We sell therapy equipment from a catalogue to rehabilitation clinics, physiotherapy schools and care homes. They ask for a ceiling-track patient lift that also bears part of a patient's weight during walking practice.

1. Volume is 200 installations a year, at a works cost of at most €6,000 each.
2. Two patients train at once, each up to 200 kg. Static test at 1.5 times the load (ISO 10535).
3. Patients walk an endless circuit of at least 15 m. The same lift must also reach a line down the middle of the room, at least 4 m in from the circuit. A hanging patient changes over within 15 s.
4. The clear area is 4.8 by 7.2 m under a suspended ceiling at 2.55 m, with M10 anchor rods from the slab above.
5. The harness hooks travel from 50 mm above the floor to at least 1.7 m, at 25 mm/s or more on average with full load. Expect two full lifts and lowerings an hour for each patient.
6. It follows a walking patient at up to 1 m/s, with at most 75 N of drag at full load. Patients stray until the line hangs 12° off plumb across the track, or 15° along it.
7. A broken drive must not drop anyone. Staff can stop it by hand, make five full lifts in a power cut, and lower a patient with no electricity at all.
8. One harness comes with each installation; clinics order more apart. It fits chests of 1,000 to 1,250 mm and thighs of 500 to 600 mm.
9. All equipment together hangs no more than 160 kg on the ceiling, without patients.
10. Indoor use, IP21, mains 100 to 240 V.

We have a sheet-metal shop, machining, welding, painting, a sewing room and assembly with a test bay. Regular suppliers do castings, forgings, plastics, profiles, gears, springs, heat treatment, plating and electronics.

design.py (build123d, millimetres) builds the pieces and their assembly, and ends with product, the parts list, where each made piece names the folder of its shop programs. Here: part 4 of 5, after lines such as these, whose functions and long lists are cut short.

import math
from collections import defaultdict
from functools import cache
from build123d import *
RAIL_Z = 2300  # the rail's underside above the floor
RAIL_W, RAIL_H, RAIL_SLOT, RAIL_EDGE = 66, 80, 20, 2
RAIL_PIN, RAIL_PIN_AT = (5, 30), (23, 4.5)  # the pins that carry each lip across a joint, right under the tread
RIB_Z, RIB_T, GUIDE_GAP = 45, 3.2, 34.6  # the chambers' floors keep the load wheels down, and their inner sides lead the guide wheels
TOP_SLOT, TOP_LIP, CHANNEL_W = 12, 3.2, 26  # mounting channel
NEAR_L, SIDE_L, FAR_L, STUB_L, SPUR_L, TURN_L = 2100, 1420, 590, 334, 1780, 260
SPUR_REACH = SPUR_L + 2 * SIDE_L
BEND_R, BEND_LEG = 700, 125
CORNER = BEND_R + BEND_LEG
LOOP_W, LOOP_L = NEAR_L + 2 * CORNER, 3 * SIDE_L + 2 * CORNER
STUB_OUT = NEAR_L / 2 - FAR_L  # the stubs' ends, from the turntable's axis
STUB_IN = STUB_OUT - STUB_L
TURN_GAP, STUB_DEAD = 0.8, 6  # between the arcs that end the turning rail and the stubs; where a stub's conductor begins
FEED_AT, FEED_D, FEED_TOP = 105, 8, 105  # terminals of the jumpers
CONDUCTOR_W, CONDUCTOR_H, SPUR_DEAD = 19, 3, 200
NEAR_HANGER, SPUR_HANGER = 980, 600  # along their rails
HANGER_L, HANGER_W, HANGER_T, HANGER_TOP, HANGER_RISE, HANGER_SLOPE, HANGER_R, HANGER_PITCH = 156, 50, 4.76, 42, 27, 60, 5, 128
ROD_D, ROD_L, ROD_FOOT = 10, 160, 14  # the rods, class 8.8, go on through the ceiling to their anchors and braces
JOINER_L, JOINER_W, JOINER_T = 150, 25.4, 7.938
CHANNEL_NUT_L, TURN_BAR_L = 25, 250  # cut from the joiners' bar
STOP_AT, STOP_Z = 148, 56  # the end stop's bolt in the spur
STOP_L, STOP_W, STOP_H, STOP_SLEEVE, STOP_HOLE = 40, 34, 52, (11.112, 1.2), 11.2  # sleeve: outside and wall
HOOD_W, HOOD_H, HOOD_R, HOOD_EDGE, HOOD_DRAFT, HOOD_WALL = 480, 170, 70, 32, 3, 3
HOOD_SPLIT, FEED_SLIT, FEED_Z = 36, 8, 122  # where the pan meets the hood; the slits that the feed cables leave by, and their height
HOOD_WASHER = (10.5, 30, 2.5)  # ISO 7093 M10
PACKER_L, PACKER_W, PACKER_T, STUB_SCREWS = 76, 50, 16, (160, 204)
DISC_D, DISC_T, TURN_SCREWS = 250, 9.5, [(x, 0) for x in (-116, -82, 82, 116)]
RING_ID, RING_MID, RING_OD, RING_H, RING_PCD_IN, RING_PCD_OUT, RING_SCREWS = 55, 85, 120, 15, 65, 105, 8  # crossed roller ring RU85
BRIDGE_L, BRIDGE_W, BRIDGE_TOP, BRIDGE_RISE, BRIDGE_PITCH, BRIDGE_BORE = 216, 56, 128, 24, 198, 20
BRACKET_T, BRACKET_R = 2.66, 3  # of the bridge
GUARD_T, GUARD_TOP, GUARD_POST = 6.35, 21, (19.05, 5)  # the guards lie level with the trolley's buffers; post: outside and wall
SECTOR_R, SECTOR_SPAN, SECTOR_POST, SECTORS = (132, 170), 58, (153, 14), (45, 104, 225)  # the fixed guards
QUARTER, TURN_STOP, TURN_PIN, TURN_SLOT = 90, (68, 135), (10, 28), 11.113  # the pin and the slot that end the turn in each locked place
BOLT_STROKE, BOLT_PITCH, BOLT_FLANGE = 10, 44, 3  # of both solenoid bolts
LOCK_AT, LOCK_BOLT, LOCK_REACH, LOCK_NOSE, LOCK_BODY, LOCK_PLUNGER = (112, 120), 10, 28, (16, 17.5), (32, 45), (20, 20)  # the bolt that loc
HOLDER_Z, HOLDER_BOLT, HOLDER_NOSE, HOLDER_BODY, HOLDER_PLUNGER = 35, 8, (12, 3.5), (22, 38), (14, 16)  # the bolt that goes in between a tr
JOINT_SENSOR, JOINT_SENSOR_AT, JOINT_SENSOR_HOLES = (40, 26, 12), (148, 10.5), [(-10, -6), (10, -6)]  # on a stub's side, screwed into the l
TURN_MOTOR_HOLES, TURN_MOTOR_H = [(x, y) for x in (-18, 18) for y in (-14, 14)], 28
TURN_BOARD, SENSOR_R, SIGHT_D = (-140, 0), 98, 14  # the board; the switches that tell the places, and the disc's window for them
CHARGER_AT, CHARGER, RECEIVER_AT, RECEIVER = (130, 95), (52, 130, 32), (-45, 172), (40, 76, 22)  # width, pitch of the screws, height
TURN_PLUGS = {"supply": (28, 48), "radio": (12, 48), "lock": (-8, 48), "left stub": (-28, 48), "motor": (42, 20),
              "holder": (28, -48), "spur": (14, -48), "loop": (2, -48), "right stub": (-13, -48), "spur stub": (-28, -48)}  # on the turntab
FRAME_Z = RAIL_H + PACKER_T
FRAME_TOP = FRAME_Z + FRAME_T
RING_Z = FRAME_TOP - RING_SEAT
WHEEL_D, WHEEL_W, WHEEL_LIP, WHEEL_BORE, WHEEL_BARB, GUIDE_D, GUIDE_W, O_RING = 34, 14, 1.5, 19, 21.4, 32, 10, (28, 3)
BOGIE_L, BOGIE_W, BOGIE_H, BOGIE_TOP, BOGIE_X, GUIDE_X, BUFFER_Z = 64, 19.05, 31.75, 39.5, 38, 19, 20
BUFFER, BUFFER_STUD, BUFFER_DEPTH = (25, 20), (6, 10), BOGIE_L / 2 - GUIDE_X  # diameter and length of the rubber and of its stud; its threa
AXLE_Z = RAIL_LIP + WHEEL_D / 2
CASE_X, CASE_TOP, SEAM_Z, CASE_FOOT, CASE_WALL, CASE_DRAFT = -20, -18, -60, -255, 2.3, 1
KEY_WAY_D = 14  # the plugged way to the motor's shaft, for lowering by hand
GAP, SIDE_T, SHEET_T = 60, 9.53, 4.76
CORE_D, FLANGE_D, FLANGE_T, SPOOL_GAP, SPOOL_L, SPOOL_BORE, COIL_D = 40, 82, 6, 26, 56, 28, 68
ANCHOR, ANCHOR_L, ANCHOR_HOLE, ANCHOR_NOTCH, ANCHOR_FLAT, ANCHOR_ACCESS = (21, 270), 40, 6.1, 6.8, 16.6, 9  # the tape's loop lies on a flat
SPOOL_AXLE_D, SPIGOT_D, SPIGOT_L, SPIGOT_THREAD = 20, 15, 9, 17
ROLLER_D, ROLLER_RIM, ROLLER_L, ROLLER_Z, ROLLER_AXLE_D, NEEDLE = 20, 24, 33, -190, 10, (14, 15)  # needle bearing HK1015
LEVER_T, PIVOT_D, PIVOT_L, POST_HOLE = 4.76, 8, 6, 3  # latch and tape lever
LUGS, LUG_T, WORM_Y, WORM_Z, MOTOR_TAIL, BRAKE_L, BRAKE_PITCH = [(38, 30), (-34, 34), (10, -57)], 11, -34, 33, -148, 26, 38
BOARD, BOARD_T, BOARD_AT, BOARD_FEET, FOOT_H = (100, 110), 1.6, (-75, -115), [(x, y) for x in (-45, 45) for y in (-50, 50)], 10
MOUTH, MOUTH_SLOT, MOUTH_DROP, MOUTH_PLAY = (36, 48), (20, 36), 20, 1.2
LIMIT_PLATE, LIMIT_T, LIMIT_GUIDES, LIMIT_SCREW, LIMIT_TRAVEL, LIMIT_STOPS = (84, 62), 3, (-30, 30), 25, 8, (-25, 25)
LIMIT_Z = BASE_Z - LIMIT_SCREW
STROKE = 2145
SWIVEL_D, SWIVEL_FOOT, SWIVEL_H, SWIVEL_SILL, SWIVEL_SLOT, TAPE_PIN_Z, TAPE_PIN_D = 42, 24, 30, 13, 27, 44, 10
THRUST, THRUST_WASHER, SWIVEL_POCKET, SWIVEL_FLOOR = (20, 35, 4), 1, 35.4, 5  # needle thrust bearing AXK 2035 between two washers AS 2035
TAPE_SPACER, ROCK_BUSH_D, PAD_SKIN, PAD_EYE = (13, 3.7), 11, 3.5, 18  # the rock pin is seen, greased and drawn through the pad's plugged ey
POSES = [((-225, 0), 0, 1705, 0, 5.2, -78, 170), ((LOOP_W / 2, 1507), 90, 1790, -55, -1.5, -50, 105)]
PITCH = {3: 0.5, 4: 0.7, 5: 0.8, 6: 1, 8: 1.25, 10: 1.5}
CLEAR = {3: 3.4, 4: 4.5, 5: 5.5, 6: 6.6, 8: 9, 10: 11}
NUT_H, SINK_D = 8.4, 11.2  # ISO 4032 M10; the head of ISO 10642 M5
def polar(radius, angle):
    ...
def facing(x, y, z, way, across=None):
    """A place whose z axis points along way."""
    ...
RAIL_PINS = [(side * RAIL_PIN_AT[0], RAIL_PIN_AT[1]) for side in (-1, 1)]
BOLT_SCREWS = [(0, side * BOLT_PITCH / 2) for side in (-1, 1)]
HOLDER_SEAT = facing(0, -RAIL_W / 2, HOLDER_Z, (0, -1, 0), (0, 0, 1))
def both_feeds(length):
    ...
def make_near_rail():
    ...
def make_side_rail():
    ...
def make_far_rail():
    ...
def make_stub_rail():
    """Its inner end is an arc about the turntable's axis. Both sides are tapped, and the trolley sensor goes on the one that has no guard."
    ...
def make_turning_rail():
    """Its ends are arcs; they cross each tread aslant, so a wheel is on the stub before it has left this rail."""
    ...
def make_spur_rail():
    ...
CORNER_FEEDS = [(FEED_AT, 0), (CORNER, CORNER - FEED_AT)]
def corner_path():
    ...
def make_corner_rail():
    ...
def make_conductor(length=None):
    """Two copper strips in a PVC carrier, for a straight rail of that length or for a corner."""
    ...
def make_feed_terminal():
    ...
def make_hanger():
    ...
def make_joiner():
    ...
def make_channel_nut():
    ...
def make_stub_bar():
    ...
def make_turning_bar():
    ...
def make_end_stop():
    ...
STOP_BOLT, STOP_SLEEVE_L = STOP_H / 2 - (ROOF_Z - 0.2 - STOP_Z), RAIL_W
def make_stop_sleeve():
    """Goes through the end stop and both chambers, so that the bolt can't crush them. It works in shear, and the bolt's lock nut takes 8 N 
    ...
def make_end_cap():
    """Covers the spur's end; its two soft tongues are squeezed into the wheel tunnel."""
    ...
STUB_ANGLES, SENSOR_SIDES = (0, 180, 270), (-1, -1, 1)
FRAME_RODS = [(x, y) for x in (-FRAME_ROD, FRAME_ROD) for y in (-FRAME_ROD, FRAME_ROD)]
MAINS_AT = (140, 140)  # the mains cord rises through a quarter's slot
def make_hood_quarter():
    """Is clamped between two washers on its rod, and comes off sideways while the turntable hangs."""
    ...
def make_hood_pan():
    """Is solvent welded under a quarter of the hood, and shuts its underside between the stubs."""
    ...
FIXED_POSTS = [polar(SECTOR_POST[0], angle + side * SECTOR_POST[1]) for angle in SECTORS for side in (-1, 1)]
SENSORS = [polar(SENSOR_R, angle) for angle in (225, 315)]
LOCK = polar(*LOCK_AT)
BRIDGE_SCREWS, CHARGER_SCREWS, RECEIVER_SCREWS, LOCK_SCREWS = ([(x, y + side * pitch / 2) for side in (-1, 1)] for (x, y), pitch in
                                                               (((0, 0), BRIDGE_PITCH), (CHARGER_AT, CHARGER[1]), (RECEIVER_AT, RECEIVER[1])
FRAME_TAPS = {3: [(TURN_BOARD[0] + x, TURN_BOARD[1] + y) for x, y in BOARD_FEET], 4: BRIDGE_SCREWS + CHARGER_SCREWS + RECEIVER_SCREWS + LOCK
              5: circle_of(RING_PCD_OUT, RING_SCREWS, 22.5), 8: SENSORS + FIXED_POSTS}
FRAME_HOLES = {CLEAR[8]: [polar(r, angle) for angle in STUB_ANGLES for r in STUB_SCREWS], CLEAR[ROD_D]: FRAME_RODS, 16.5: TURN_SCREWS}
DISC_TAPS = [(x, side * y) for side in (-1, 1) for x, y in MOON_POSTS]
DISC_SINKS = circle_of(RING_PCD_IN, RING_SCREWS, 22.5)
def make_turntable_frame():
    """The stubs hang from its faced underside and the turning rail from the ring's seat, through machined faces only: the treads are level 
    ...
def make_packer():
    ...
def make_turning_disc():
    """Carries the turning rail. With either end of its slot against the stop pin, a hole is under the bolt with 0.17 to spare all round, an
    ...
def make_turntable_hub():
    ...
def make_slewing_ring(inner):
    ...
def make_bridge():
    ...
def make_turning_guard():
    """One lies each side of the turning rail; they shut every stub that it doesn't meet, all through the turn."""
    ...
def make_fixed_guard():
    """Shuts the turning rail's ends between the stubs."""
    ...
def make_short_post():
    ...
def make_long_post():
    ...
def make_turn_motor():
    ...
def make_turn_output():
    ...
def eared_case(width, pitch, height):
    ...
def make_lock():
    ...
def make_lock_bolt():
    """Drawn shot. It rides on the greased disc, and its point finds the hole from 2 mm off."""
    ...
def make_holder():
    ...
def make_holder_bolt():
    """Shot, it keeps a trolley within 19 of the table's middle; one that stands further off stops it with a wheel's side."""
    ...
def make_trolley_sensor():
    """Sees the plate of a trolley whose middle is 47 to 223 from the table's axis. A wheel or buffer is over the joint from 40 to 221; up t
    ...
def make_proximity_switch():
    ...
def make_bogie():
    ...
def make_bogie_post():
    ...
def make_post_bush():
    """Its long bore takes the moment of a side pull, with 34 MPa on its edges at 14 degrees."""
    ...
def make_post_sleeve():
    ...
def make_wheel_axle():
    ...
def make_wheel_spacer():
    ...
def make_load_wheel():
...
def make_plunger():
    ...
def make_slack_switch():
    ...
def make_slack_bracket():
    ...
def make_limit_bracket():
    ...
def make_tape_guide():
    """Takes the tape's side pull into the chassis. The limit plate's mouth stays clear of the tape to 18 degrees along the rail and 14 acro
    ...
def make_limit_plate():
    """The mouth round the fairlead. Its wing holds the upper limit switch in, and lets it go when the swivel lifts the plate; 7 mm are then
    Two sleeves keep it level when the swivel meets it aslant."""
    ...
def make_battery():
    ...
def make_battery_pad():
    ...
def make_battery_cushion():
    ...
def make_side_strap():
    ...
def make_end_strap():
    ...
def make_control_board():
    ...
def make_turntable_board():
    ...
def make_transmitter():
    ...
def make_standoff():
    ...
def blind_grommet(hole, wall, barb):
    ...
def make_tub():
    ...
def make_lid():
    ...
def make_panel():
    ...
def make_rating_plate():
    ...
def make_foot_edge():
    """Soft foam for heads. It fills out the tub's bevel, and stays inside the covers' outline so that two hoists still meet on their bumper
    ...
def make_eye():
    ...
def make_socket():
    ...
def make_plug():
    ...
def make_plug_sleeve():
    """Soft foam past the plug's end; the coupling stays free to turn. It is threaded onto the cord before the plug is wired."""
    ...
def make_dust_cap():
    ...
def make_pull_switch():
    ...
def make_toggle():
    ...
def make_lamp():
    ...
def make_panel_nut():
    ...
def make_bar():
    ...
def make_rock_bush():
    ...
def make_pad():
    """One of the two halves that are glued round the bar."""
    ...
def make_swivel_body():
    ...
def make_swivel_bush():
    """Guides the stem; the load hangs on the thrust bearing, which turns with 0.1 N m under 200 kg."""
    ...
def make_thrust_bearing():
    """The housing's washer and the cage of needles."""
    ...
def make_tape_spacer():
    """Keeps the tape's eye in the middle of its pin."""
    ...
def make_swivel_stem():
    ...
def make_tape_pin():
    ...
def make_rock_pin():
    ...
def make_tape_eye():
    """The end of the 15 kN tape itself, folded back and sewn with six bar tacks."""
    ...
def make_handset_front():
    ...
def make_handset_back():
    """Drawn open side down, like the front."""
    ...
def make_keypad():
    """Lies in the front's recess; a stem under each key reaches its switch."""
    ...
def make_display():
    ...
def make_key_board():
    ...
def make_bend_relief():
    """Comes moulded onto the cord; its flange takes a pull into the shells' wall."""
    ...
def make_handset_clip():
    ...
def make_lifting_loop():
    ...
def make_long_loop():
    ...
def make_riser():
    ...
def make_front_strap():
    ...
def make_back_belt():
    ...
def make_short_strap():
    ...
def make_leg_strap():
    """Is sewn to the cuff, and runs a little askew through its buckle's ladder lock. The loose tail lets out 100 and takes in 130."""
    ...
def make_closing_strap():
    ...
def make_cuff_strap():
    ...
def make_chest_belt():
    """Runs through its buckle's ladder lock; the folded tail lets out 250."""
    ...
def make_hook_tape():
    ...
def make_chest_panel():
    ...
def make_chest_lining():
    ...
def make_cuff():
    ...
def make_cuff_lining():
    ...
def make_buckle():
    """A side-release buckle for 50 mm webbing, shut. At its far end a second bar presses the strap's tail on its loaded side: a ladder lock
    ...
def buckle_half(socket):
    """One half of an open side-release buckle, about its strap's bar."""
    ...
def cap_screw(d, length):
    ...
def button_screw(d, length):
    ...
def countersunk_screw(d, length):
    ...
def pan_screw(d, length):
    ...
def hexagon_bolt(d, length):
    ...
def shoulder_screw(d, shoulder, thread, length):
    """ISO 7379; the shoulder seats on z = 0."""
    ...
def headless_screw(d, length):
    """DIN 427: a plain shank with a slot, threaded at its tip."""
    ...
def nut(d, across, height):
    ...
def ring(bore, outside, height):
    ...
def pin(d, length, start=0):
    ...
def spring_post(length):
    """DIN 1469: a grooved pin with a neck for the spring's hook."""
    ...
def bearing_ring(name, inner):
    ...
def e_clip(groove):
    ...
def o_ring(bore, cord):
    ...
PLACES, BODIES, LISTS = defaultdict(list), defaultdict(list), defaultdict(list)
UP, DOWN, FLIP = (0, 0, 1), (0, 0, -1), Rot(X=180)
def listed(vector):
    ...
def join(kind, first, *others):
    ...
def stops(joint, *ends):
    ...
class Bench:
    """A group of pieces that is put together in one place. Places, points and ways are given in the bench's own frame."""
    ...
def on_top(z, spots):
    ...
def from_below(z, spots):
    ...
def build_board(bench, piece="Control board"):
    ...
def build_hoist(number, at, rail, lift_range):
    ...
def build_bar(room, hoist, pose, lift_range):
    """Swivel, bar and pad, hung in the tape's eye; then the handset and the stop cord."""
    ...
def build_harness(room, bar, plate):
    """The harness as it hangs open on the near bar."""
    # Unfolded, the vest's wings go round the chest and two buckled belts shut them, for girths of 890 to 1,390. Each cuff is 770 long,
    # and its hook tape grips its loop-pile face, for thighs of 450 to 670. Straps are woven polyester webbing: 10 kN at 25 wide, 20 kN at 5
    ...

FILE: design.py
def build_turntable(room):
    """A short rail under a disc on a crossed roller ring. A worm gearmotor turns it from the loop to the spur, and a sprung bolt locks it in both places."""
    table = Bench("turntable", Pos(0, LOOP_L, RAIL_Z), "track")
    frame = table.fit("Turntable frame", Pos(Z=FRAME_Z))
    stop = table.fit("Stop pin", Pos(*polar(*TURN_STOP), FRAME_TOP) * FLIP, way=DOWN)
    join("press", frame, stop)
    _, inner = table.unit([("Slewing ring outer", None), ("Slewing ring inner", "turntable")], Pos(Z=RING_Z))
    table.fit("Screw M5x25", *on_top(RING_Z + RING_H, FRAME_TAPS[5]))
    table.fit("Turntable hub", Pos(Z=RAIL_H + DISC_T), way=DOWN, travel=90, body="turntable")
    disc = table.fit("Turning disc", Pos(Z=RAIL_H), way=DOWN, body="turntable")
    table.fit("Screw M5x40 countersunk", *from_below(RAIL_H, DISC_SINKS), travel=50, body="turntable")
    for post, guard, screw, spots, angles, body in (("Short post", "Turning guard", "Screw M8x75", DISC_TAPS, (0, 180), "turntable"), ("Long post", "Fixed guard", "Screw M8x90", FIXED_POSTS, SECTORS, "track")):
        table.fit(post, *on_top(GUARD_TOP, spots), way=DOWN, body=body)
        table.fit(guard, *[Rot(Z=angle) * Pos(Z=GUARD_TOP) for angle in angles], way=DOWN, body=body)
        table.fit(screw, *from_below(GUARD_TOP - GUARD_T, spots), travel=100, body=body)
    rail = table.aside("rail", body="turntable")
    # Its conductor is dead: it only carries the brushes across.
    join("glue", rail.fit("Turning rail", Location()), rail.fit("Turning conductor", Pos(1 - TURN_L / 2, 0), way=DOWN, travel=RAIL_H))
    rail.fit("Turning bar", Pos(Z=RAIL_H - TOP_LIP), way=(1, 0, 0), travel=TURN_L)
    table.take(rail, DOWN, 90)
    table.fit("Screw M8x20", *on_top(RAIL_H + DISC_T, TURN_SCREWS), travel=40, body="turntable")
    seat = table.within(HOLDER_SEAT)
    holder, holder_bolt = seat.unit([("Holder", "turntable"), ("Holder bolt", "trolley holder")], Location(), travel=110)
    seat.fit("Screw M4x8", *on_top(BOLT_FLANGE, BOLT_SCREWS), body="turntable")
    lock, bolt = table.unit([("Lock", None), ("Lock bolt", "turntable lock")], Pos(*LOCK, FRAME_TOP))
    table.fit("Screw M4x8", *on_top(FRAME_TOP + BOLT_FLANGE, LOCK_SCREWS), travel=50)
    drive = table.aside("drive", Pos(Z=FRAME_TOP) * Rot(Z=90))
    drive.fit("Bridge", Location())
    motor, output = drive.unit([("Turn motor", None), ("Turn motor output", "turntable", Rot(Z=-90))], Pos(Z=BRIDGE_RISE + BRACKET_T))
    drive.fit("Screw M4x8", *from_below(BRIDGE_RISE, TURN_MOTOR_HOLES))
    table.take(drive, UP, 70)
    table.fit("Screw M4x8", *on_top(FRAME_TOP + BRACKET_T, BRIDGE_SCREWS), travel=20)
    table.fit("Proximity switch", *on_top(FRAME_TOP, SENSORS))
    table.fit("Charger", Pos(*CHARGER_AT, FRAME_TOP))
    table.fit("Receiver", Pos(*RECEIVER_AT, FRAME_TOP))
    table.fit("Screw M4x8", *on_top(FRAME_TOP + 3, CHARGER_SCREWS + RECEIVER_SCREWS))
    lower_rods = on_top(FRAME_Z - NUT_H - 4 + ROD_L, FRAME_RODS)
    rods = table.fit("Rod", *lower_rods)
    LISTS["mounted"] += rods
    table.fit("Nut M10", *from_below(FRAME_Z, FRAME_RODS))
    under_hood = HOOD_H - HOOD_WALL - HOOD_WASHER[2]
    for piece, z in (("Nut M10", FRAME_TOP), ("Nut M10", under_hood - NUT_H), ("Hood washer", under_hood), ("Hood washer", HOOD_H), ("Nut M10", HOOD_H + HOOD_WASHER[2])):
        table.fit(piece, *on_top(z, FRAME_RODS), travel=ROD_L)
    room.take(table, UP, 150)
    site = room.within(table.at)
    # With the table against its stop, each stub is set in line with the turning rail by a straight bar in their slots, and then screwed tight.
    site.fit("Screw M8x40", *on_top(FRAME_TOP, FRAME_HOLES[CLEAR[8]]), travel=50)
    build_board(site.within(Pos(*TURN_BOARD, FRAME_TOP)), "Turntable board")
    for (x, y), rod in zip(FRAME_RODS, rods):
        cover = site.aside(f"hood {len(PLACES['Hood quarter']) + 1}", Rot(Z=math.degrees(math.atan2(y, x)) - 45))
        quarter = cover.fit("Hood quarter", Location())
        join("glue", quarter, cover.fit("Hood pan", Location(), way=DOWN))
        join("snap", rod, quarter)
        site.take(cover, (*polar(1, 45), 0), 260, cover)
    for bench, name, on, at, way, pair, newtons in ((table, "turntable lock", "track", (*LOCK, FRAME_TOP), UP, [lock, bolt], 10),
                                                    (seat, "trolley holder", "turntable", (0, 0, 0), DOWN, [holder, holder_bolt], 3)):
        bench.joint(name, "slide", on, at, way, range=[0, BOLT_STROKE])
        stops(name, (0, *pair[::-1]), (BOLT_STROKE, *pair[::-1]))
        LISTS["drives"].append({"joint": name, "by": pair, "rated": newtons, "peak": newtons, "speed": 100})
    table.joint("turntable", "hinge", "track", (0, 0, RING_Z + RING_H / 2), UP, range=[0, QUARTER], after={"turntable lock": BOLT_STROKE})
    stops("turntable", (0, disc, stop), (QUARTER, disc, stop))
    LISTS["drives"].append({"joint": "turntable", "by": [motor, output], "rated": 7, "peak": 10, "speed": 18})
    wire_turntable(table)


def wire_turntable(table):
    def to_board(plug, d, finish, *way, bodies=(), beside=0):
        x, y = TURN_BOARD[0] + TURN_PLUGS[plug][0] + beside, TURN_BOARD[1] + TURN_PLUGS[plug][1]
        table.cable(d, finish, *way, (x, *way[-1][1:]), (x, y, way[-1][2]), (x, y, FRAME_TOP + FOOT_H + BOARD_T), bodies=bodies)

    high, under, (left, right) = FRAME_TOP + 42, FRAME_Z - 26, (CHARGER_AT[0] + side * CHARGER[0] / 2 for side in (-1, 1))
    near, far = (CHARGER_AT[1] + side * (CHARGER[1] / 2 - 10) for side in (-1, 1))
    to_board("motor", 3, "black plastic", (-6, 90, high), (-6, 124, high))
    for finish, side in (("red plastic", -2), ("black plastic", 2)):
        to_board("supply", 3, finish, (left, 130 - side, FRAME_TOP + 20), (70, 130 - side, FRAME_TOP + 20), (30, 135 - side, high), beside=side)
    to_board("radio", 4, "grey plastic", (RECEIVER_AT[0] - RECEIVER[0] / 2, RECEIVER_AT[1], FRAME_TOP + 11), (-85, RECEIVER_AT[1], FRAME_TOP + 11), (-100, 150, high - 4))
    to_board("lock", 4, "black plastic", (LOCK[0] - LOCK_BODY[0] / 2, LOCK[1], high - 10))
    for k, (plug, (x, y)) in enumerate(zip(("loop", "spur"), SENSORS)):
        to_board(plug, 2, "grey plastic", (x, y, FRAME_TOP + 16), (x, y, high), (x - 30, 6 * k - 96, high))
    # The holder's lead is tied to the turning guard and to the frame's window, and hangs between them in a loop of 120.
    back = -RAIL_W / 2 - HOLDER_BODY[1]
    to_board("holder", 3, "black plastic", (0, back, HOLDER_Z), (0, back - 36, GUARD_TOP + 3), (110, -95, GUARD_TOP + 8), (110, -95, high + 5), bodies=["turntable"] * 2)
    leads = ("right stub", (145, -105), (60, -140, high)), ("left stub", (-135, 112)), ("spur stub", (120, -122), (60, -150, high))
    for angle, side, (plug, window, *more) in zip(STUB_ANGLES, SENSOR_SIDES, leads):
        tail = [(Rot(Z=angle) * Pos(JOINT_SENSOR_AT[0] + JOINT_SENSOR[0] / 2 + x, side * (RAIL_W + JOINT_SENSOR[2]) / 2, z)).position for x, z in ((0, 16), (20, 16), (20, under))]
        to_board(plug, 3, "grey plastic", *tail, (*window, under), (*window, high), *more)
    table.cable(6, "black plastic", (*MAINS_AT, FRAME_TOP + CHARGER[2]), (*MAINS_AT, HOOD_H + 75))
    # the charger feeds the spur and both ends of the loop through the hood's slits
    for angle, *way in ((0, (right, 60), (195, 60), (195, 0)), (180, (CHARGER_AT[0] - 18, far), (CHARGER_AT[0] - 18, 208), (-205, 208), (-205, 0)),
                        (270, (CHARGER_AT[0] - 18, near), (CHARGER_AT[0] - 18, -60), (0, -190))):
        out = [(*polar(r, angle), z) for r, z in ((HOOD_W / 2 + 5, FEED_Z), (HOOD_W / 2 + 55, RAIL_H + 10), (STUB_OUT - FEED_AT - FEED_D / 2, RAIL_H + 10))]
        table.cable(4, "black plastic", *[(x, y, FEED_Z) for x, y in way], *out)


def build_track():
    """Hangs the brackets, slides the rails together from the near straight round both ways, and runs the hoists in on the way."""
    room = Bench("track", Location(), "track")
    lengths = {"Near": NEAR_L, "Side": SIDE_L, "Far": FAR_L, "Stub": STUB_L, "Spur": SPUR_L}
    leaves = lambda kind: Pos(CORNER, CORNER) * Rot(Z=90) if kind == "Corner" else Pos(lengths[kind], 0)
    loop_rails, at = [], Pos(-STUB_OUT, LOOP_L, RAIL_Z) * Rot(Z=180)
    for kind in ("Far", "Corner", *["Side"] * 3, "Corner", "Near", "Corner", *["Side"] * 3, "Corner", "Far"):
        loop_rails.append((kind, at))
        at = at * leaves(kind)
    near, spur = loop_rails[6][1], Pos(0, LOOP_L - STUB_OUT - SPUR_REACH, RAIL_Z) * Rot(Z=90)
    spur_joints = [spur * Pos(SPUR_L + k * SIDE_L, 0) for k in range(3)]
    stubs = [Pos(0, LOOP_L, RAIL_Z) * Rot(Z=angle) * Pos(STUB_IN, 0) for angle in STUB_ANGLES]
    joints = [at for _, at in loop_rails] + [at, *spur_joints]
    centre, skew = Pos(BEND_LEG, BEND_R) * Rot(Z=45), math.degrees(math.asin(HANGER_PITCH / 2 / BEND_R))
    mid_bend = centre * Pos(0, -polar(BEND_R, skew)[0])
    hangers = joints + [near * Pos(NEAR_HANGER, 0), spur * Pos(SPUR_HANGER, 0)] + [at * mid_bend for kind, at in loop_rails if kind == "Corner"]
    crown = RAIL_H + HANGER_RISE
    LISTS["mounted"] += room.fit("Rod", *[at * Pos(Z=RAIL_H + ROD_FOOT + ROD_L) for at in hangers])
    room.fit("Nut M10", *[at * Pos(Z=crown + HANGER_T) for at in hangers], way=DOWN)
    room.fit("Hanger", *[at * Pos(Z=RAIL_H) for at in hangers], way=DOWN)
    room.fit("Nut M10", *[at * Pos(Z=crown - NUT_H) for at in hangers], way=DOWN)
    slot, screws, feeds = Pos(Z=RAIL_H - TOP_LIP), [at * Pos(side * HANGER_PITCH / 2, 0, RAIL_H + HANGER_T) for at in hangers for side in (-1, 1)], []

    def lay(kind, at, way, ends, travel=JOINER_L):
        """One rail with its conductor, the nuts in its channel and a joiner and two pins at its start (-1) or its end (1); then the screws that hang it."""
        bench = Bench(f"{kind.lower()} rail {len(PLACES[f'{kind} rail']) + 1}", at, "track")
        rail = bench.fit(f"{kind} rail", Location())
        join("glue", rail, bench.fit(f"{kind} conductor", Pos({"Spur": SPUR_DEAD, "Stub": STUB_DEAD}.get(kind, 0), 0), way=DOWN, travel=RAIL_H))
        for x in {"Near": [NEAR_HANGER], "Spur": [SPUR_HANGER]}.get(kind, []):
            bench.fit("Joiner", Pos(x, 0) * slot, way=(1, 0, 0), travel=lengths[kind] - x + JOINER_L)
        if kind == "Stub":
            bench.fit("Stub bar", Pos(sum(STUB_SCREWS) / 2 - STUB_IN, 0) * slot, way=(-1, 0, 0), travel=2 * PACKER_L)
        for side in (-1, 1) * (kind == "Corner"):  # pushed in along the straight leg, and on round the bend
            along, across = polar(1, 45 - skew)
            bench.fit("Channel nut", centre * Rot(Z=side * skew) * Pos(0, -BEND_R) * slot, way=(side * along, across, 0), travel=BEND_LEG + CHANNEL_NUT_L,
                      turn={"at": bench.point(BEND_LEG, BEND_R, 0), "axis": list(UP), "angle": round(side * (45 - skew), 3)})
        for end in ends:
            face = leaves(kind) if end > 0 else Location()
            bench.fit("Joiner", face * slot, way=(end, 0, 0), travel=JOINER_L)
            join("press", rail, *bench.fit("Rail pin", *[face * facing(0, y, z, (end, 0, 0)) for y, z in RAIL_PINS]))
        room.take(bench, way, travel, bench)
        on_rail = [place for place in screws if reach(kind, (at.inverse() * place).position) < TOP_SLOT / 2]
        room.fit("Screw M8x16", *on_rail)
        spots = CORNER_FEEDS if kind == "Corner" else [(x, 0) for x in both_feeds(lengths[kind])[kind in ("Stub", "Spur"):]]
        feeds.extend((rail, at * Pos(*spot)) for spot in spots)
        return rail

    def reach(kind, point):
        """How far a point lies from the rail's centre line, seen from above."""
        if kind == "Corner":
            return min(edge.distance_to((point.X, point.Y, 0)) for edge in corner_path().edges())
        return math.hypot(point.Y, max(-point.X, point.X - lengths[kind], 0))

    hoists = []

    def run_in(number, rail, straight):
        """straight: how far the rails run straight behind and ahead of the hoist."""
        pose = POSES[number - 1]
        top = round(pose[2] + SWIVEL_FOOT + SWIVEL_H - RAIL_Z - (LIMIT_Z - MOUTH_DROP + LIMIT_TRAVEL), 1)
        hoist = build_hoist(number, Pos(*pose[0], RAIL_Z) * Rot(Z=pose[1]), rail, [top, top + STROKE])
        room.take(hoist, (1, 0, 0), 1500 if number == 1 else 1000, hoist)
        overrun = math.sqrt(BEND_R * (GUIDE_GAP - GUIDE_D)) - BOGIE_X - GUIDE_X
        hoist.joint(f"{hoist.name} travel", "slide", "track", (0, 0, AXLE_Z), (1, 0, 0), hoist.body, range=[round(-straight[0] - overrun), round(straight[1] + overrun)])
        hoists.append((hoist, pose, [top, top + STROKE]))

    (x, _), (_, y) = POSES[0][0], POSES[1][0]
    run_in(1, lay("Near", near, DOWN, (-1, 1)), (LOOP_W / 2 - BEND_R + x, LOOP_W / 2 - BEND_R - x))
    for k, (kind, at) in enumerate(loop_rails[7:]):
        rail = lay(kind, at, (1, 0, 0), [1])
        if k == 1:
            run_in(2, rail, (y - BEND_R, LOOP_L - BEND_R - y))
    for kind, at in loop_rails[5::-1]:
        lay(kind, at, (0, -1, 0) if kind == "Corner" else (-1, 0, 0), [-1])
    rail = lay("Spur", spur, DOWN, [1])
    end = room.within(spur)
    bolt = facing(STOP_AT, 0, STOP_Z, (0, -1, 0), (1, 0, 0))
    end.fit("End stop", bolt * Pos(0, -STOP_BOLT, STOP_W / 2), way=(-1, 0, 0), travel=STOP_AT + STOP_L)
    end.fit("Stop sleeve", bolt, travel=90)
    end.fit("Screw M8x80", bolt * Pos(Z=RAIL_W / 2), travel=90)
    end.fit("Lock nut M8", bolt * FLIP * Pos(Z=RAIL_W / 2))
    join("press", rail, end.fit("End cap", facing(0, 0, 0, (1, 0, 0), (0, 1, 0)), way=DOWN))
    for at in spur_joints[:2]:
        lay("Side", at, (1, 0, 0), [1])
    for at, side in zip(stubs, SENSOR_SIDES):
        lay("Stub", at, (-1, 0, 0), [], JOINER_L / 2 + 10)
        wall = room.within(at * facing(JOINT_SENSOR_AT[0] - STUB_IN, side * RAIL_W / 2, JOINT_SENSOR_AT[1], (0, side, 0), (-side, 0, 0)))
        wall.fit("Trolley sensor", Location())
        wall.fit("Screw M3x16", *on_top(JOINT_SENSOR[2], JOINT_SENSOR_HOLES))
        room.fit("Packer", at * Pos(sum(STUB_SCREWS) / 2 - STUB_IN, 0, RAIL_H))
    build_turntable(room)
    for (rail, _), terminal in zip(feeds, room.fit("Feed terminal", *[at for _, at in feeds], travel=50)):
        join("press", rail, terminal)
    for at in joints:
        room.within(at).cable(5, "white plastic", *[(side * x, y, z) for side in (-1, 1) for x, y, z in [(FEED_AT, 0, FEED_TOP), (FEED_AT - 4, 0, FEED_TOP + 22), (30, -13, FEED_TOP + 24)][::-side]])
    bars = [build_bar(room, *hoist) for hoist in hoists]
    build_harness(room, *bars[0])
    return room.steps


def copies(piece, shape):
    return [place * shape for place in PLACES[piece]]


def made(folder, material, finish, **more):
    return {"folder": folder, "material": material, "finish": finish, **more}


def bought(name, finish, grams, material, **more):
    return {"bought": name, "finish": finish, "grams": grams, "material": material, **more}


def thread(male, d, z0, z1, spot=(0, 0), at=Location(), pitch=None):
    return {"male": male, "d": d, "pitch": pitch or PITCH[d], "from": listed((at * Pos(*spot, z0)).position), "to": listed((at * Pos(*spot, z1)).position)}


RAIL_ALLOY, PLATE_ALLOY, ACETAL, STAINLESS = "aluminium 6063-T6", "aluminium 6061-T6", "acetal (POM)", "stainless steel 304"
TURN_RAIL_ALLOY = PLATE_ALLOY  # from the same die, for the turning rail and the stubs, whose free ends have no pins
STEEL, HANGER_STEEL, SHEET_STEEL, ALLOY_STEEL, SPRING = "mild steel S235", "structural steel S355", "steel DC01", "alloy steel 42CrMo4", "spring steel"
GEAR_STEEL, BEARING_STEEL, WEAR_STEEL = "case-hardening steel 16MnCr5", "bearing steel 100Cr6", "wear steel 450 HB"
HOOK_STEEL = "stainless steel 420"  # as it is sold, tempered to a yield of 500 MPa: the bar stands 15 kN, and a caught fall gives 10.6 at most
SILVER, ZINC, WHITE, WHITE_PAINT, BLACK_CLOTH, BLUE_CLOTH = "aluminium", "zinc steel", "#ecebe2 plastic", "#ecebe2 paint", "#15161c fabric", "#1f3fa8 fabric"
GEARMOTOR = "DC motor 24 V 10 A with worm gearbox 60:1, 18 N m at 45 rpm, 10% duty, hollow shaft 14"
TURN_MOTOR = "DC motor 24 V 0.6 A with self-locking worm gearbox, 7 N m at 3 rpm, hollow shaft 12 with slip clutch set to 10 N m"
SOLENOID_BOLT = "solenoid bolt 24 V 8 W, sprung to lock, tapered bolt 10, stroke 10, 10 N, with position contact"
HOLDER = "solenoid bolt 24 V 4 W, sprung to open, bolt 8, stroke 10, 3 N, with position contact 2 A"
WHEEL_BEARING = "double-row angular contact ball bearing 30/8-2RS, 8 x 22 x 11"
THRUST_BEARING = "needle thrust bearing AXK 2035 with two washers AS 2035"
BRAKE, LIMIT_SWITCH, SLEWING_RING = "spring-applied brake 24 V 6 W, 0.5 N m", "limit microswitch with pin plunger, 0.5 N, 30 V 5 A", "crossed roller bearing RU85"

if __name__ == "__main__":
    order = build_track()
    assembly = Compound(children=[
        *copies("Near rail", make_near_rail()),  # Near rail
        *copies("Side rail", make_side_rail()),  # Side rail
        *copies("Far rail", make_far_rail()),  # Far rail
        *copies("Stub rail", make_stub_rail()),  # Stub rail
        *copies("Spur rail", make_spur_rail()),  # Spur rail
        *copies("Corner rail", make_corner_rail()),  # Corner rail
        *copies("Turning rail", make_turning_rail()),  # Turning rail
        *copies("Hanger", make_hanger()),  # Hanger
        *copies("Joiner", make_joiner()),  # Joiner
        *copies("Channel nut", make_channel_nut()),  # Channel nut
        *copies("Stub bar", make_stub_bar()),  # Stub bar
        *copies("Turning bar", make_turning_bar()),  # Turning bar
        *copies("End stop", make_end_stop()),  # End stop
        *copies("Stop sleeve", make_stop_sleeve()),  # Stop sleeve
        *copies("End cap", make_end_cap()),  # End cap
        *copies("Hood quarter", make_hood_quarter()),  # Hood quarter
        *copies("Hood pan", make_hood_pan()),  # Hood pan
        *copies("Turntable frame", make_turntable_frame()),  # Turntable frame
        *copies("Packer", make_packer()),  # Packer
        *copies("Turning disc", make_turning_disc()),  # Turning disc
        *copies("Turntable hub", make_turntable_hub()),  # Turntable hub
        *copies("Bridge", make_bridge()),  # Bridge
        *copies("Turning guard", make_turning_guard()),  # Turning guard
        *copies("Fixed guard", make_fixed_guard()),  # Fixed guard
        *copies("Short post", make_short_post()),  # Short post
        *copies("Long post", make_long_post()),  # Long post
        *copies("Trolley plate", make_trolley_plate()),  # Trolley plate
        *copies("Bumper", make_bumper()),  # Bumper
        *copies("Bogie", make_bogie()),  # Bogie
        *copies("Bogie post", make_bogie_post()),  # Bogie post
        *copies("Post bush", make_post_bush()),  # Post bush
        *copies("Post sleeve", make_post_sleeve()),  # Post sleeve
        *copies("Wheel axle", make_wheel_axle()),  # Wheel axle
        *copies("Wheel spacer", make_wheel_spacer()),  # Wheel spacer
        *copies("Load wheel", make_load_wheel()),  # Load wheel
        *copies("Guide wheel", make_guide_wheel()),  # Guide wheel
        *copies("Motor plate", make_motor_plate()),  # Motor plate
        *copies("Board plate", make_board_plate()),  # Board plate
        *copies("Top plate", make_top_plate()),  # Top plate
        *copies("Bottom plate", make_bottom_plate()),  # Bottom plate
        *copies("Spool", make_spool()),  # Spool
        *copies("Spool gear", make_spool_gear()),  # Spool gear
        *copies("Spool axle", make_spool_axle()),  # Spool axle
        *copies("Drive shaft", make_drive_shaft()),  # Drive shaft
        *copies("Spool spacer", make_spool_spacer()),  # Spool spacer
        *copies("Battery pad", make_battery_pad()),  # Battery pad
        *copies("Battery cushion", make_battery_cushion()),  # Battery cushion
        *copies("Guide roller", make_guide_roller()),  # Guide roller
        *copies("Roller axle", make_roller_axle()),  # Roller axle
        *copies("Overspeed latch", make_overspeed_latch()),  # Overspeed latch
        *copies("Latch pin", make_latch_pin()),  # Latch pin
        *copies("Tape lever", make_tape_lever()),  # Tape lever
        *copies("Latch spring", make_latch_spring()),  # Latch spring
        *copies("Lever spring", make_lever_spring()),  # Lever spring
        *copies("Limit spring", make_limit_spring()),  # Limit spring
        *copies("Brake hub", make_brake_hub()),  # Brake hub
        *copies("Slack bracket", make_slack_bracket()),  # Slack bracket
        *copies("Limit bracket", make_limit_bracket()),  # Limit bracket
        *copies("Limit plate", make_limit_plate()),  # Limit plate
        *copies("Tape guide", make_tape_guide()),  # Tape guide
        *copies("Side strap", make_side_strap()),  # Side strap
        *copies("End strap", make_end_strap()),  # End strap
        *copies("Control board", make_control_board()),  # Control board
        *copies("Turntable board", make_turntable_board()),  # Turntable board
        *copies("Tub", make_tub()),  # Tub
        *copies("Lid", make_lid()),  # Lid
        *copies("Panel", make_panel()),  # Panel
        *copies("Rating plate", make_rating_plate()),  # Rating plate
        *copies("Foot edge", make_foot_edge()),  # Foot edge
        *copies("Plug sleeve", make_plug_sleeve()),  # Plug sleeve
        *copies("Toggle", make_toggle()),  # Toggle
        *copies("Bar", make_bar()),  # Bar
        *copies("Pad", make_pad()),  # Pad
        *copies("Swivel body", make_swivel_body()),  # Swivel body
        *copies("Swivel bush", make_swivel_bush()),  # Swivel bush
        *copies("Rock bush", make_rock_bush()),  # Rock bush
        *copies("Swivel stem", make_swivel_stem()),  # Swivel stem
        *copies("Tape pin", make_tape_pin()),  # Tape pin
        *copies("Tape spacer", make_tape_spacer()),  # Tape spacer
        *copies("Rock pin", make_rock_pin()),  # Rock pin
        *copies("Tape eye", make_tape_eye()),  # Tape eye
        *copies("Handset front", make_handset_front()),  # Handset front
        *copies("Handset back", make_handset_back()),  # Handset back
        *copies("Keypad", make_keypad()),  # Keypad
        *copies("Key board", make_key_board()),  # Key board
        *copies("Handset clip", make_handset_clip()),  # Handset clip
        *copies("Yellow loop", make_lifting_loop()),  # Yellow loop
        *copies("Blue loop", make_lifting_loop()),  # Blue loop
        *copies("Long loop", make_long_loop()),  # Long loop
        *copies("Riser", make_riser()),  # Riser
        *copies("Front strap", make_front_strap()),  # Front strap
        *copies("Back belt", make_back_belt()),  # Back belt
        *copies("Chest belt", make_chest_belt()),  # Chest belt
        *copies("Hook tape", make_hook_tape()),  # Hook tape
        *copies("Short strap", make_short_strap()),  # Short strap
        *copies("Leg strap", make_leg_strap()),  # Leg strap
        *copies("Closing strap", make_closing_strap()),  # Closing strap
        *copies("Cuff strap", make_cuff_strap()),  # Cuff strap
        *copies("Chest panel", make_chest_panel()),  # Chest panel
        *copies("Cuff", make_cuff()),  # Cuff
        *copies("Chest lining", make_chest_lining()),  # Chest lining
        *copies("Cuff lining", make_cuff_lining()),  # Cuff lining
        *copies("Near conductor", make_conductor(NEAR_L)),  # Near conductor
        *copies("Side conductor", make_conductor(SIDE_L)),  # Side conductor
        *copies("Far conductor", make_conductor(FAR_L)),  # Far conductor
        *copies("Stub conductor", make_conductor(STUB_L - STUB_DEAD)),  # Stub conductor
        *copies("Spur conductor", make_conductor(SPUR_L - SPUR_DEAD)),  # Spur conductor
        *copies("Corner conductor", make_conductor()),  # Corner conductor
        *copies("Turning conductor", make_conductor(TURN_L - 2)),  # Turning conductor
        *copies("Feed terminal", make_feed_terminal()),  # Feed terminal

        *copies("Rail pin", pin(*RAIL_PIN, -RAIL_PIN[1] / 2)),  # Rail pin
        *copies("Slewing ring outer", make_slewing_ring(False)),  # Slewing ring outer
        *copies("Slewing ring inner", make_slewing_ring(True)),  # Slewing ring inner
        *copies("Turn motor", make_turn_motor()),  # Turn motor
        *copies("Turn motor output", make_turn_output()),  # Turn motor output
        *copies("Lock", make_lock()),  # Lock
        *copies("Lock bolt", make_lock_bolt()),  # Lock bolt
        *copies("Holder", make_holder()),  # Holder
        *copies("Holder bolt", make_holder_bolt()),  # Holder bolt
        *copies("Charger", eared_case(*CHARGER)),  # Charger
        *copies("Receiver", eared_case(*RECEIVER)),  # Receiver
        *copies("Transmitter", make_transmitter()),  # Transmitter
        *copies("Trolley sensor", make_trolley_sensor()),  # Trolley sensor
        *copies("Proximity switch", make_proximity_switch()),  # Proximity switch
        *copies("Infrared eye", make_eye()),  # Infrared eye
        *copies("Buffer", make_buffer()),  # Buffer
        *copies("Collector", make_collector()),  # Collector
        *copies("Gearmotor", make_gearmotor()),  # Gearmotor
        *copies("Worm wheel", make_worm_wheel()),  # Worm wheel
        *copies("Armature", make_armature()),  # Armature
        *copies("Brake", make_brake()),  # Brake
        *copies("Brake disc", make_brake_disc()),  # Brake disc
        *copies("Tape", make_tape_coil()),  # Tape
        *copies("Needle bearing", ring(ROLLER_AXLE_D, *NEEDLE)),  # Needle bearing
        *copies("Thrust bearing", make_thrust_bearing()),  # Thrust bearing
        *copies("Thrust washer", ring(THRUST[0] + 0.05, THRUST[1], THRUST_WASHER)),  # Thrust washer
        *copies("Key", make_key()),  # Key
        *copies("Shim", ring(SPOOL_AXLE_D + 0.05, 24, (GAP - SPOOL_L) / 2)),  # Shim
        *copies("Axle washer", ring(8.4, 24, 2)),  # Axle washer
        *copies("Hood washer", ring(*HOOD_WASHER)),  # Hood washer
        *copies("Pivot screw", shoulder_screw(PIVOT_D, PIVOT_L, 6, 6)),  # Pivot screw
        *copies("Guide screw", shoulder_screw(6, LIMIT_SCREW, 5, 6)),  # Guide screw
        *copies("Spring post 10", spring_post(10)),  # Spring post 10
        *copies("Spring post 15", spring_post(15)),  # Spring post 15
        *copies("Limit switch", make_limit_switch()),  # Limit switch
        *copies("Limit switch plunger", make_plunger()),  # Limit switch plunger
        *copies("Slack switch", make_slack_switch()),  # Slack switch
        *copies("Battery", make_battery()),  # Battery
        *copies("Standoff", make_standoff()),  # Standoff
        *copies("Handset socket", make_socket()),  # Handset socket
        *copies("Handset plug", make_plug()),  # Handset plug
        *copies("Dust cap", make_dust_cap()),  # Dust cap
        *copies("Stop switch", make_pull_switch()),  # Stop switch
        *copies("Lamp", make_lamp()),  # Lamp
        *copies("Panel nut", make_panel_nut()),  # Panel nut
        *copies("Display", make_display()),  # Display
        *copies("Bend relief", make_bend_relief()),  # Bend relief
        *copies("Buckle", make_buckle()),  # Buckle
        *copies("Buckle tongue", buckle_half(False)),  # Buckle tongue
        *copies("Buckle socket", buckle_half(True)),  # Buckle socket
        *copies("Bearing 608 inner", bearing_ring("608", True)),  # Bearing 608 inner
        *copies("Bearing 608 outer", bearing_ring("608", False)),  # Bearing 608 outer
        *copies("Bearing 30-8 inner", bearing_ring("30-8", True)),  # Bearing 30-8 inner
        *copies("Bearing 30-8 outer", bearing_ring("30-8", False)),  # Bearing 30-8 outer
        *copies("Bearing 6803 inner", bearing_ring("6803", True)),  # Bearing 6803 inner
        *copies("Bearing 6803 outer", bearing_ring("6803", False)),  # Bearing 6803 outer
        *copies("Bearing 6804 inner", bearing_ring("6804", True)),  # Bearing 6804 inner
        *copies("Bearing 6804 outer", bearing_ring("6804", False)),  # Bearing 6804 outer
        *copies("Bearing 6903 inner", bearing_ring("6903", True)),  # Bearing 6903 inner
        *copies("Bearing 6903 outer", bearing_ring("6903", False)),  # Bearing 6903 outer
        *copies("O-ring", o_ring(*O_RING)),  # O-ring
        *copies("E-clip 6", e_clip(6)),  # E-clip 6
        *copies("E-clip 8", e_clip(8)),  # E-clip 8
        *copies("Catch screw", cap_screw(10, 10)),  # Catch screw
        *copies("Grooved pin 6x45", pin(6, 45)),  # Grooved pin 6x45
        *copies("Stop pin", pin(*TURN_PIN)),  # Stop pin
        *copies("Grommet", make_grommet()),  # Grommet
        *copies("Tub plug", blind_grommet(KEY_WAY_D, CASE_WALL, 2)),  # Tub plug
        *copies("Pad plug", blind_grommet(PAD_EYE, PAD_SKIN, 2)),  # Pad plug
        *copies("Lock nut M3", nut(3, 5.5, 4)),  # Lock nut M3
        *copies("Battery rod", pin(6, 70)),  # Battery rod
        *copies("Rod", pin(ROD_D, ROD_L, -ROD_L)),  # Rod
        *copies("Nut M10", nut(10, 16, NUT_H)),  # Nut M10
        *copies("Lock nut M8", nut(8, 13, 9.2)),  # Lock nut M8
        *copies("Bolt M8x16", hexagon_bolt(8, 16)),  # Bolt M8x16
        *copies("Anchor screw", headless_screw(6, ANCHOR_L)),  # Anchor screw
        *copies("Screw M4x6", button_screw(4, 6)),  # Screw M4x6
        *copies("Screw M4x8", button_screw(4, 8)),  # Screw M4x8
        *copies("Screw M4x12", button_screw(4, 12)),  # Screw M4x12
        *copies("Screw M4x16", button_screw(4, 16)),  # Screw M4x16
        *copies("Screw M8x16", button_screw(8, 16)),  # Screw M8x16
        *copies("Screw M8x20", button_screw(8, 20)),  # Screw M8x20
        *copies("Screw M8x25", button_screw(8, 25)),  # Screw M8x25
        *copies("Screw M8x40", button_screw(8, 40)),  # Screw M8x40
        *copies("Screw M3x16", cap_screw(3, 16)),  # Screw M3x16
        *copies("Screw M3x30", cap_screw(3, 30)),  # Screw M3x30
        *copies("Screw M5x10", cap_screw(5, 10)),  # Screw M5x10
        *copies("Screw M5x20", cap_screw(5, 20)),  # Screw M5x20
        *copies("Screw M5x25", cap_screw(5, 25)),  # Screw M5x25
        *copies("Screw M8x75", cap_screw(8, 75)),  # Screw M8x75
        *copies("Screw M8x80", cap_screw(8, 80)),  # Screw M8x80
        *copies("Screw M8x90", cap_screw(8, 90)),  # Screw M8x90
        *copies("Screw M5x20 countersunk", countersunk_screw(5, 20)),  # Screw M5x20 countersunk
        *copies("Screw M5x40 countersunk", countersunk_screw(5, 40)),  # Screw M5x40 countersunk
        *copies("Screw M3x6", pan_screw(3, 6)),  # Screw M3x6
        *copies("Tapping screw", pan_screw(2.9, 22)),  # Tapping screw
    ])

    product = {
        "name": "Ceiling-track gait training lift",
        "yearly": 200,
        "pieces": {
            "Near rail": made("near_rail", RAIL_ALLOY, SILVER),
            "Side rail": made("side_rail", RAIL_ALLOY, SILVER),
            "Far rail": made("far_rail", RAIL_ALLOY, SILVER),
            "Stub rail": made("stub_rail", TURN_RAIL_ALLOY, SILVER),
            "Spur rail": made("spur_rail", RAIL_ALLOY, SILVER),
            "Corner rail": made("corner_rail", RAIL_ALLOY, SILVER),
            "Turning rail": made("turning_rail", TURN_RAIL_ALLOY, SILVER),
            "Hanger": made("hanger", HANGER_STEEL, WHITE_PAINT),
            "Joiner": made("joiner", STEEL, ZINC),
            "Channel nut": made("channel_nut", STEEL, ZINC),
            "Stub bar": made("stub_bar", STEEL, ZINC),
            "Turning bar": made("turning_bar", STEEL, ZINC),
            "End stop": made("end_stop", ACETAL, "white plastic"),
            "Stop sleeve": made("stop_sleeve", STEEL, ZINC),
            "End cap": made("end_cap", "TPU", "light grey plastic"),
            "Hood quarter": made("hood_quarter", "ABS", WHITE),
            "Hood pan": made("hood_pan", "ABS", WHITE),
            "Turntable frame": made("turntable_frame", PLATE_ALLOY, SILVER),
            "Packer": made("packer", PLATE_ALLOY, SILVER),
            "Turning disc": made("turning_disc", PLATE_ALLOY, SILVER),
            "Turntable hub": made("turntable_hub", PLATE_ALLOY, SILVER),
            "Bridge": made("bridge", STEEL, ZINC),
            "Turning guard": made("turning_guard", PLATE_ALLOY, SILVER),
            "Fixed guard": made("fixed_guard", PLATE_ALLOY, SILVER),
            "Short post": made("short_post", PLATE_ALLOY, SILVER),
            "Long post": made("long_post", PLATE_ALLOY, SILVER),
            "Trolley plate": made("trolley_plate", PLATE_ALLOY, "black paint"),
            "Bumper": made("bumper", "rubber EPDM", "black rubber"),
            "Bogie": made("bogie", PLATE_ALLOY, SILVER),
            "Bogie post": made("bogie_post", ALLOY_STEEL, "blackened steel"),
            "Post bush": made("post_bush", "phosphor bronze", "bronze"),
            "Post sleeve": made("post_sleeve", ACETAL, "black plastic"),
            "Wheel axle": made("wheel_axle", ALLOY_STEEL, "blackened steel"),
            "Wheel spacer": made("wheel_spacer", PLATE_ALLOY, SILVER),
            "Load wheel": made("load_wheel", ACETAL, "white plastic"),
            "Guide wheel": made("guide_wheel", ACETAL, "white plastic"),
            "Motor plate": made("motor_plate", PLATE_ALLOY, SILVER),
            "Board plate": made("board_plate", PLATE_ALLOY, SILVER),
            "Top plate": made("top_plate", PLATE_ALLOY, SILVER),
            "Bottom plate": made("bottom_plate", PLATE_ALLOY, SILVER),
            "Spool": made("spool", "steel C45", "blackened steel"),
            "Spool gear": made("spool_gear", GEAR_STEEL, "blackened steel"),
            "Spool axle": made("spool_axle", ALLOY_STEEL, "blackened steel"),
            "Drive shaft": made("drive_shaft", GEAR_STEEL, "blackened steel"),
            "Spool spacer": made("spool_spacer", PLATE_ALLOY, SILVER),
            "Battery pad": made("battery_pad", "foam", "black foam"),
            "Battery cushion": made("battery_cushion", "foam", "black foam"),
            "Guide roller": made("guide_roller", "free-cutting steel 11SMnPb30", ZINC),
            "Roller axle": made("roller_axle", BEARING_STEEL, "steel"),
            "Overspeed latch": made("overspeed_latch", WEAR_STEEL, "blackened steel"),
            "Latch pin": made("latch_pin", ALLOY_STEEL, "blackened steel"),
            "Tape lever": made("tape_lever", STEEL, ZINC),
            "Latch spring": made("latch_spring", SPRING, "steel"),
            "Lever spring": made("lever_spring", SPRING, "steel"),
            "Limit spring": made("limit_spring", SPRING, "steel"),
            "Brake hub": made("brake_hub", PLATE_ALLOY, SILVER),
            "Slack bracket": made("slack_bracket", SHEET_STEEL, ZINC),
            "Limit bracket": made("limit_bracket", SHEET_STEEL, ZINC),
            "Limit plate": made("limit_plate", ACETAL, "light grey plastic"),
            "Tape guide": made("tape_guide", ACETAL, "black plastic"),
            "Side strap": made("side_strap", SHEET_STEEL, ZINC),
            "End strap": made("end_strap", SHEET_STEEL, ZINC),
            "Control board": made("control_board", "FR4", "green plastic"),
            "Turntable board": made("turntable_board", "FR4", "green plastic"),
            "Tub": made("tub", "ABS V0", WHITE),
            "Lid": made("lid", "ABS V0", WHITE),
            "Panel": made("panel", "PET", "#7d8087 plastic"),
            "Rating plate": made("rating_plate", "PET", "#5c5e63 plastic"),
            "Foot edge": made("foot_edge", "foam", "black foam"),
            "Plug sleeve": made("plug_sleeve", "foam", "black foam"),
            "Toggle": made("toggle", ACETAL, "red plastic"),
            "Bar": made("bar", HOOK_STEEL, "chrome"),
            "Pad": made("pad", "foam", "black foam"),
            "Swivel body": made("swivel_body", HOOK_STEEL, "chrome"),
            "Swivel bush": made("swivel_bush", "phosphor bronze", "bronze"),
            "Rock bush": made("rock_bush", "phosphor bronze", "bronze"),
            "Swivel stem": made("swivel_stem", HOOK_STEEL, "stainless steel"),
            "Tape pin": made("tape_pin", ALLOY_STEEL, ZINC),
            "Tape spacer": made("tape_spacer", ACETAL, "black plastic"),
            "Rock pin": made("rock_pin", ALLOY_STEEL, ZINC),
            "Tape eye": made("tape_eye", "fabric", BLACK_CLOTH),
            "Handset front": made("handset_front", "ABS", "white plastic"),
            "Handset back": made("handset_back", "ABS", "white plastic"),
            "Keypad": made("keypad", "rubber NBR", "#5b9fd0 plastic"),
            "Key board": made("key_board", "FR4", "green plastic"),
            "Handset clip": made("handset_clip", STAINLESS, "stainless steel"),
            "Yellow loop": made("lifting_loop", "fabric", "#e8c22a fabric"),
            "Blue loop": made("lifting_loop", "fabric", BLUE_CLOTH),
            "Long loop": made("long_loop", "fabric", BLACK_CLOTH),
            "Riser": made("riser", "fabric", BLACK_CLOTH),
            "Front strap": made("front_strap", "fabric", BLACK_CLOTH),
            "Back belt": made("back_belt", "fabric", BLACK_CLOTH),
            "Chest belt": made("chest_belt", "fabric", BLACK_CLOTH),
            "Hook tape": made("hook_tape", "fabric", BLACK_CLOTH),
            "Short strap": made("short_strap", "fabric", BLACK_CLOTH),
            "Leg strap": made("leg_strap", "fabric", BLACK_CLOTH),
            "Closing strap": made("closing_strap", "fabric", BLACK_CLOTH),
            "Cuff strap": made("cuff_strap", "fabric", BLACK_CLOTH),
            "Chest panel": made("chest_panel", "fabric", BLACK_CLOTH),
            "Cuff": made("cuff", "fabric", BLACK_CLOTH),
            "Chest lining": made("chest_lining", "fabric", BLUE_CLOTH),
            "Cuff lining": made("cuff_lining", "fabric", BLUE_CLOTH),
            "Near conductor": bought("two-pole copper conductor strip in PVC, self-adhesive, 30 V 10 A, near length", "dark grey plastic", round(0.1 * (NEAR_L)), "PVC"),
            "Side conductor": bought("two-pole copper conductor strip in PVC, self-adhesive, 30 V 10 A, side length", "dark grey plastic", round(0.1 * (SIDE_L)), "PVC"),
            "Far conductor": bought("two-pole copper conductor strip in PVC, self-adhesive, 30 V 10 A, far length", "dark grey plastic", round(0.1 * (FAR_L)), "PVC"),
            "Stub conductor": bought("two-pole copper conductor strip in PVC, self-adhesive, 30 V 10 A, stub length", "dark grey plastic", round(0.1 * (STUB_L)), "PVC"),
            "Spur conductor": bought("two-pole copper conductor strip in PVC, self-adhesive, 30 V 10 A, spur length", "dark grey plastic", round(0.1 * (SPUR_L - SPUR_DEAD)), "PVC"),
            "Corner conductor": bought("two-pole copper conductor strip in PVC, self-adhesive, 30 V 10 A, corner length", "dark grey plastic", round(0.1 * (1350)), "PVC"),
            "Turning conductor": bought("two-pole copper conductor strip in PVC, self-adhesive, 30 V 10 A, turning length", "dark grey plastic", round(0.1 * (TURN_L)), "PVC"),
            "Feed terminal": bought("two-pole feed terminal for conductor strip, barbed shank, 10 A", "red plastic", 3, "PA6"),
            "Rail pin": bought("spring pin ISO 8752 5 x 30, stainless", "stainless steel", 2.9, "stainless steel"),
            "Slewing ring outer": bought(SLEWING_RING, "steel", 600, "steel"),
            "Slewing ring inner": bought(SLEWING_RING, "steel", 400, "steel", threads=[thread(False, 5, 0, RING_H, spot) for spot in DISC_SINKS]),
            "Turn motor": bought(TURN_MOTOR, "zinc steel", 330, "steel", threads=[thread(False, 4, 0, 8, spot) for spot in TURN_MOTOR_HOLES]),
            "Turn motor output": bought(TURN_MOTOR, "steel", 60, "steel"),
            "Lock": bought(SOLENOID_BOLT, "zinc steel", 190, "steel"),
            "Lock bolt": bought(SOLENOID_BOLT, "steel", 60, "steel"),
            "Holder": bought(HOLDER, "zinc steel", 75, "steel"),
            "Holder bolt": bought(HOLDER, "steel", 25, "steel"),
            "Charger": bought("charger, class II, 100-240 V AC to 28.4 V DC 1.5 A, fused", "black plastic", 450, "PC V0"),
            "Receiver": bought("coded radio receiver 868 MHz, 24 V 1 W, two momentary relay contacts of 3 A", "grey plastic", 55, "ABS"),
            "Transmitter": bought("coded radio transmitter module 868 MHz, 24 V 0.5 W, serial input", "black plastic", 8, "ABS"),
            "Trolley sensor": bought("inductive proximity switch 40 x 26 x 12, factor 1, flush, 5 mm, PNP normally closed, 24 V 0.3 W", "black plastic", 25, "PA6"),
            "Proximity switch": bought("inductive proximity switch M8, factor 1, 3 mm, 5 V", "brass", 15, "brass", threads=[thread(True, 8, -17.5, 0)]),
            "Infrared eye": bought("infrared transceiver module 5 V", "black plastic", 4, "PC"),
            "Buffer": bought("rubber buffer 25 x 20, 60 Shore A, with stud M6 x 10", "black rubber", 20, "rubber", threads=[thread(True, BUFFER_STUD[0], -BUFFER_STUD[1], 0)]),
            "Collector": bought("current collector with sprung carbon brush and steel screw sleeves, 5 A", "black plastic", 10, "PA6"),
            "Gearmotor": bought(GEARMOTOR, "dark grey paint", 1250, "steel", threads=[thread(False, 3, 0, 7, (side * BRAKE_PITCH / 2, 0), along_worm(MOTOR_TAIL) * FLIP) for side in (-1, 1)]),
            "Worm wheel": bought(GEARMOTOR, "bronze", 200, "bronze"),
            "Armature": bought(GEARMOTOR, "copper", 500, "steel"),
            "Brake": bought(BRAKE, "zinc steel", 250, "steel"),
            "Brake disc": bought(BRAKE, "dark grey plastic", 10, "bakelite"),
            "Tape": bought("polyester lifting tape 25 x 1.2 x 2400, 15 kN", "#15161c fabric", 75, "fabric"),
            "Needle bearing": bought("needle bearing HK1015", "steel", 6, "steel"),
            "Thrust bearing": bought(THRUST_BEARING, "steel", 11, "steel"),
            "Thrust washer": bought(THRUST_BEARING, "steel", 5, "steel"),
            "Key": bought("parallel key DIN 6885 A 5x5x25", "steel", 5, "steel"),
            "Shim": bought("support ring 20 x 24 x 2", "steel", 2, "steel"),
            "Axle washer": bought("washer ISO 7093 M8", "zinc steel", 6, "steel"),
            "Hood washer": bought("washer ISO 7093 M10", "zinc steel", 12, "steel"),
            "Pivot screw": bought("shoulder screw 8 x 6, M6, 12.9", "blackened steel", 7, "steel", threads=[thread(True, 6, -6, 0)]),
            "Guide screw": bought("shoulder screw 6 x 25, M5", "blackened steel", 9, "steel", threads=[thread(True, 5, -6, 0)]),
            "Spring post 10": bought("grooved spring post DIN 1469 3 x 10", "steel", 0.5, "steel"),
            "Spring post 15": bought("grooved spring post DIN 1469 3 x 15", "steel", 0.8, "steel"),
            "Limit switch": bought(LIMIT_SWITCH, "black plastic", 6, "PBT-GF30"),
            "Limit switch plunger": bought(LIMIT_SWITCH, "red plastic", 0.2, "PBT-GF30"),
            "Slack switch": bought("microswitch with roller lever, 30 V 5 A", "black plastic", 8, "PBT-GF30"),
            "Battery": bought("sealed lead-acid battery 12 V 2.9 Ah", "dark grey plastic", 1200, "ABS"),
            "Standoff": bought("hexagon standoff M3 x 10, male and female", "brass", 2, "brass", threads=[thread(True, 3, -6, 0), thread(False, 3, 3, FOOT_H)]),
            "Handset socket": bought("round waterproof socket, 4 poles, M16 barrel, M13 coupling", "black plastic", 8, "PA6", threads=[thread(True, 16, -18, 0, pitch=1), thread(True, 13, 3, 12, pitch=1)]),
            "Handset plug": bought("round waterproof plug, 4 poles, M13 coupling", "#1c3f9e plastic", 12, "PA6", threads=[thread(False, 13, 0, 9, pitch=1)]),
            "Dust cap": bought("dust cap M13 with tether", "black plastic", 2, "PA6"),
            "Stop switch": bought("emergency stop pull-cord switch, three poles, on - off - lower while held, 30 V 15 A", "white plastic", 18, "PA6", threads=[thread(True, 16, -26, 0, pitch=1)]),
            "Lamp": bought("blue LED status lamp, 24 V 0.5 W", "#2a2af0 plastic", 6, "PC", threads=[thread(True, 16, -16, 0, pitch=1)]),
            "Panel nut": bought("panel nut M16 x 1", "black plastic", 1, "PA6", threads=[thread(False, 16, 0, 3, pitch=1)]),
            "Display": bought("OLED display module 2 inch, I2C, 5 V", "black plastic", 12, "PC"),
            "Bend relief": bought("strain and bend relief, moulded onto the 4.5 coiled cord", "white plastic", 2, "TPE"),
            "Buckle": bought("side-release buckle for 50 webbing, 2 kN, with ladder lock", "black plastic", 26, "acetal (POM)"),
            "Buckle tongue": bought("side-release buckle for 50 webbing, 2 kN, tongue half with ladder lock", "black plastic", 9, "acetal (POM)"),
            "Buckle socket": bought("side-release buckle for 50 webbing, 2 kN, socket half with ladder lock", "black plastic", 13, "acetal (POM)"),
            "Bearing 608 inner": {"bought": "BEARING 608"},
            "Bearing 608 outer": {"bought": "BEARING 608"},
            "Bearing 30-8 inner": bought(WHEEL_BEARING, "steel", 8, "steel"),
            "Bearing 30-8 outer": bought(WHEEL_BEARING, "steel", 12, "steel"),
            "Bearing 6803 inner": {"bought": "BEARING 6803"},
            "Bearing 6803 outer": {"bought": "BEARING 6803"},
            "Bearing 6804 inner": {"bought": "BEARING 6804"},
            "Bearing 6804 outer": {"bought": "BEARING 6804"},
            "Bearing 6903 inner": {"bought": "BEARING 6903"},
            "Bearing 6903 outer": {"bought": "BEARING 6903"},
            "O-ring": {"bought": "ORING 28x3"},
            "E-clip 6": {"bought": "DIN6799 6"},
            "E-clip 8": {"bought": "DIN6799 8"},
            "Catch screw": {"bought": "ISO4762 M10x10"},
            "Grooved pin 6x45": bought("grooved pin ISO 8740 6 x 45", "steel", 10, "steel"),
            "Stop pin": bought("grooved pin ISO 8740 10 x 28", "steel", 17, "steel"),
            "Grommet": bought("rubber sleeve grommet 3 x 6 x 9.5", "black rubber", 0.5, "rubber"),
            "Tub plug": bought("rubber blind grommet for a 14 hole, white", WHITE, 0.6, "rubber"),
            "Pad plug": bought("rubber blind grommet for an 18 hole", "black rubber", 1, "rubber"),
            "Lock nut M3": {"bought": "ISO10511 M3"},
            "Battery rod": {"bought": "ISO2338 6x70"},
            "Rod": {"bought": "ROD M10x160"},
            "Nut M10": {"bought": "ISO4032 M10"},
            "Lock nut M8": {"bought": "ISO7040 M8"},
            "Bolt M8x16": {"bought": "ISO4017 M8x16"},
            "Anchor screw": bought("headless screw with plain shank DIN 427 M6 x 40, hardened 45H", "blackened steel", 8, "steel", threads=[thread(True, 6, -ANCHOR_L, 7 - ANCHOR_L)]),
            "Screw M4x6": {"bought": "ISO7380 M4x6"},
            "Screw M4x8": {"bought": "ISO7380 M4x8"},
            "Screw M4x12": {"bought": "ISO7380 M4x12"},
            "Screw M4x16": {"bought": "ISO7380 M4x16"},
            "Screw M8x16": {"bought": "ISO7380 M8x16"},
            "Screw M8x20": {"bought": "ISO7380 M8x20"},
            "Screw M8x25": {"bought": "ISO7380 M8x25"},
            "Screw M8x40": {"bought": "ISO7380 M8x40"},
            "Screw M3x16": {"bought": "ISO4762 M3x16"},
            "Screw M3x30": {"bought": "ISO4762 M3x30"},
            "Screw M5x10": {"bought": "ISO4762 M5x10"},
            "Screw M5x20": {"bought": "ISO4762 M5x20"},
            "Screw M5x25": {"bought": "ISO4762 M5x25"},
            "Screw M8x75": {"bought": "ISO4762 M8x75"},
            "Screw M8x80": {"bought": "ISO4762 M8x80"},
            "Screw M8x90": {"bought": "ISO4762 M8x90"},
            "Screw M5x20 countersunk": {"bought": "ISO10642 M5x20"},
            "Screw M5x40 countersunk": {"bought": "ISO10642 M5x40"},
            "Screw M3x6": {"bought": "ISO7045 M3x6"},
            "Tapping screw": {"bought": "TAPPING 2.9x22"},
        },
        "bodies": dict(BODIES),
        **{key: LISTS[key] for key in ("joins", "joints", "stops", "couples", "followers", "springs", "drives", "tools", "mounted")},
        "stands": False,
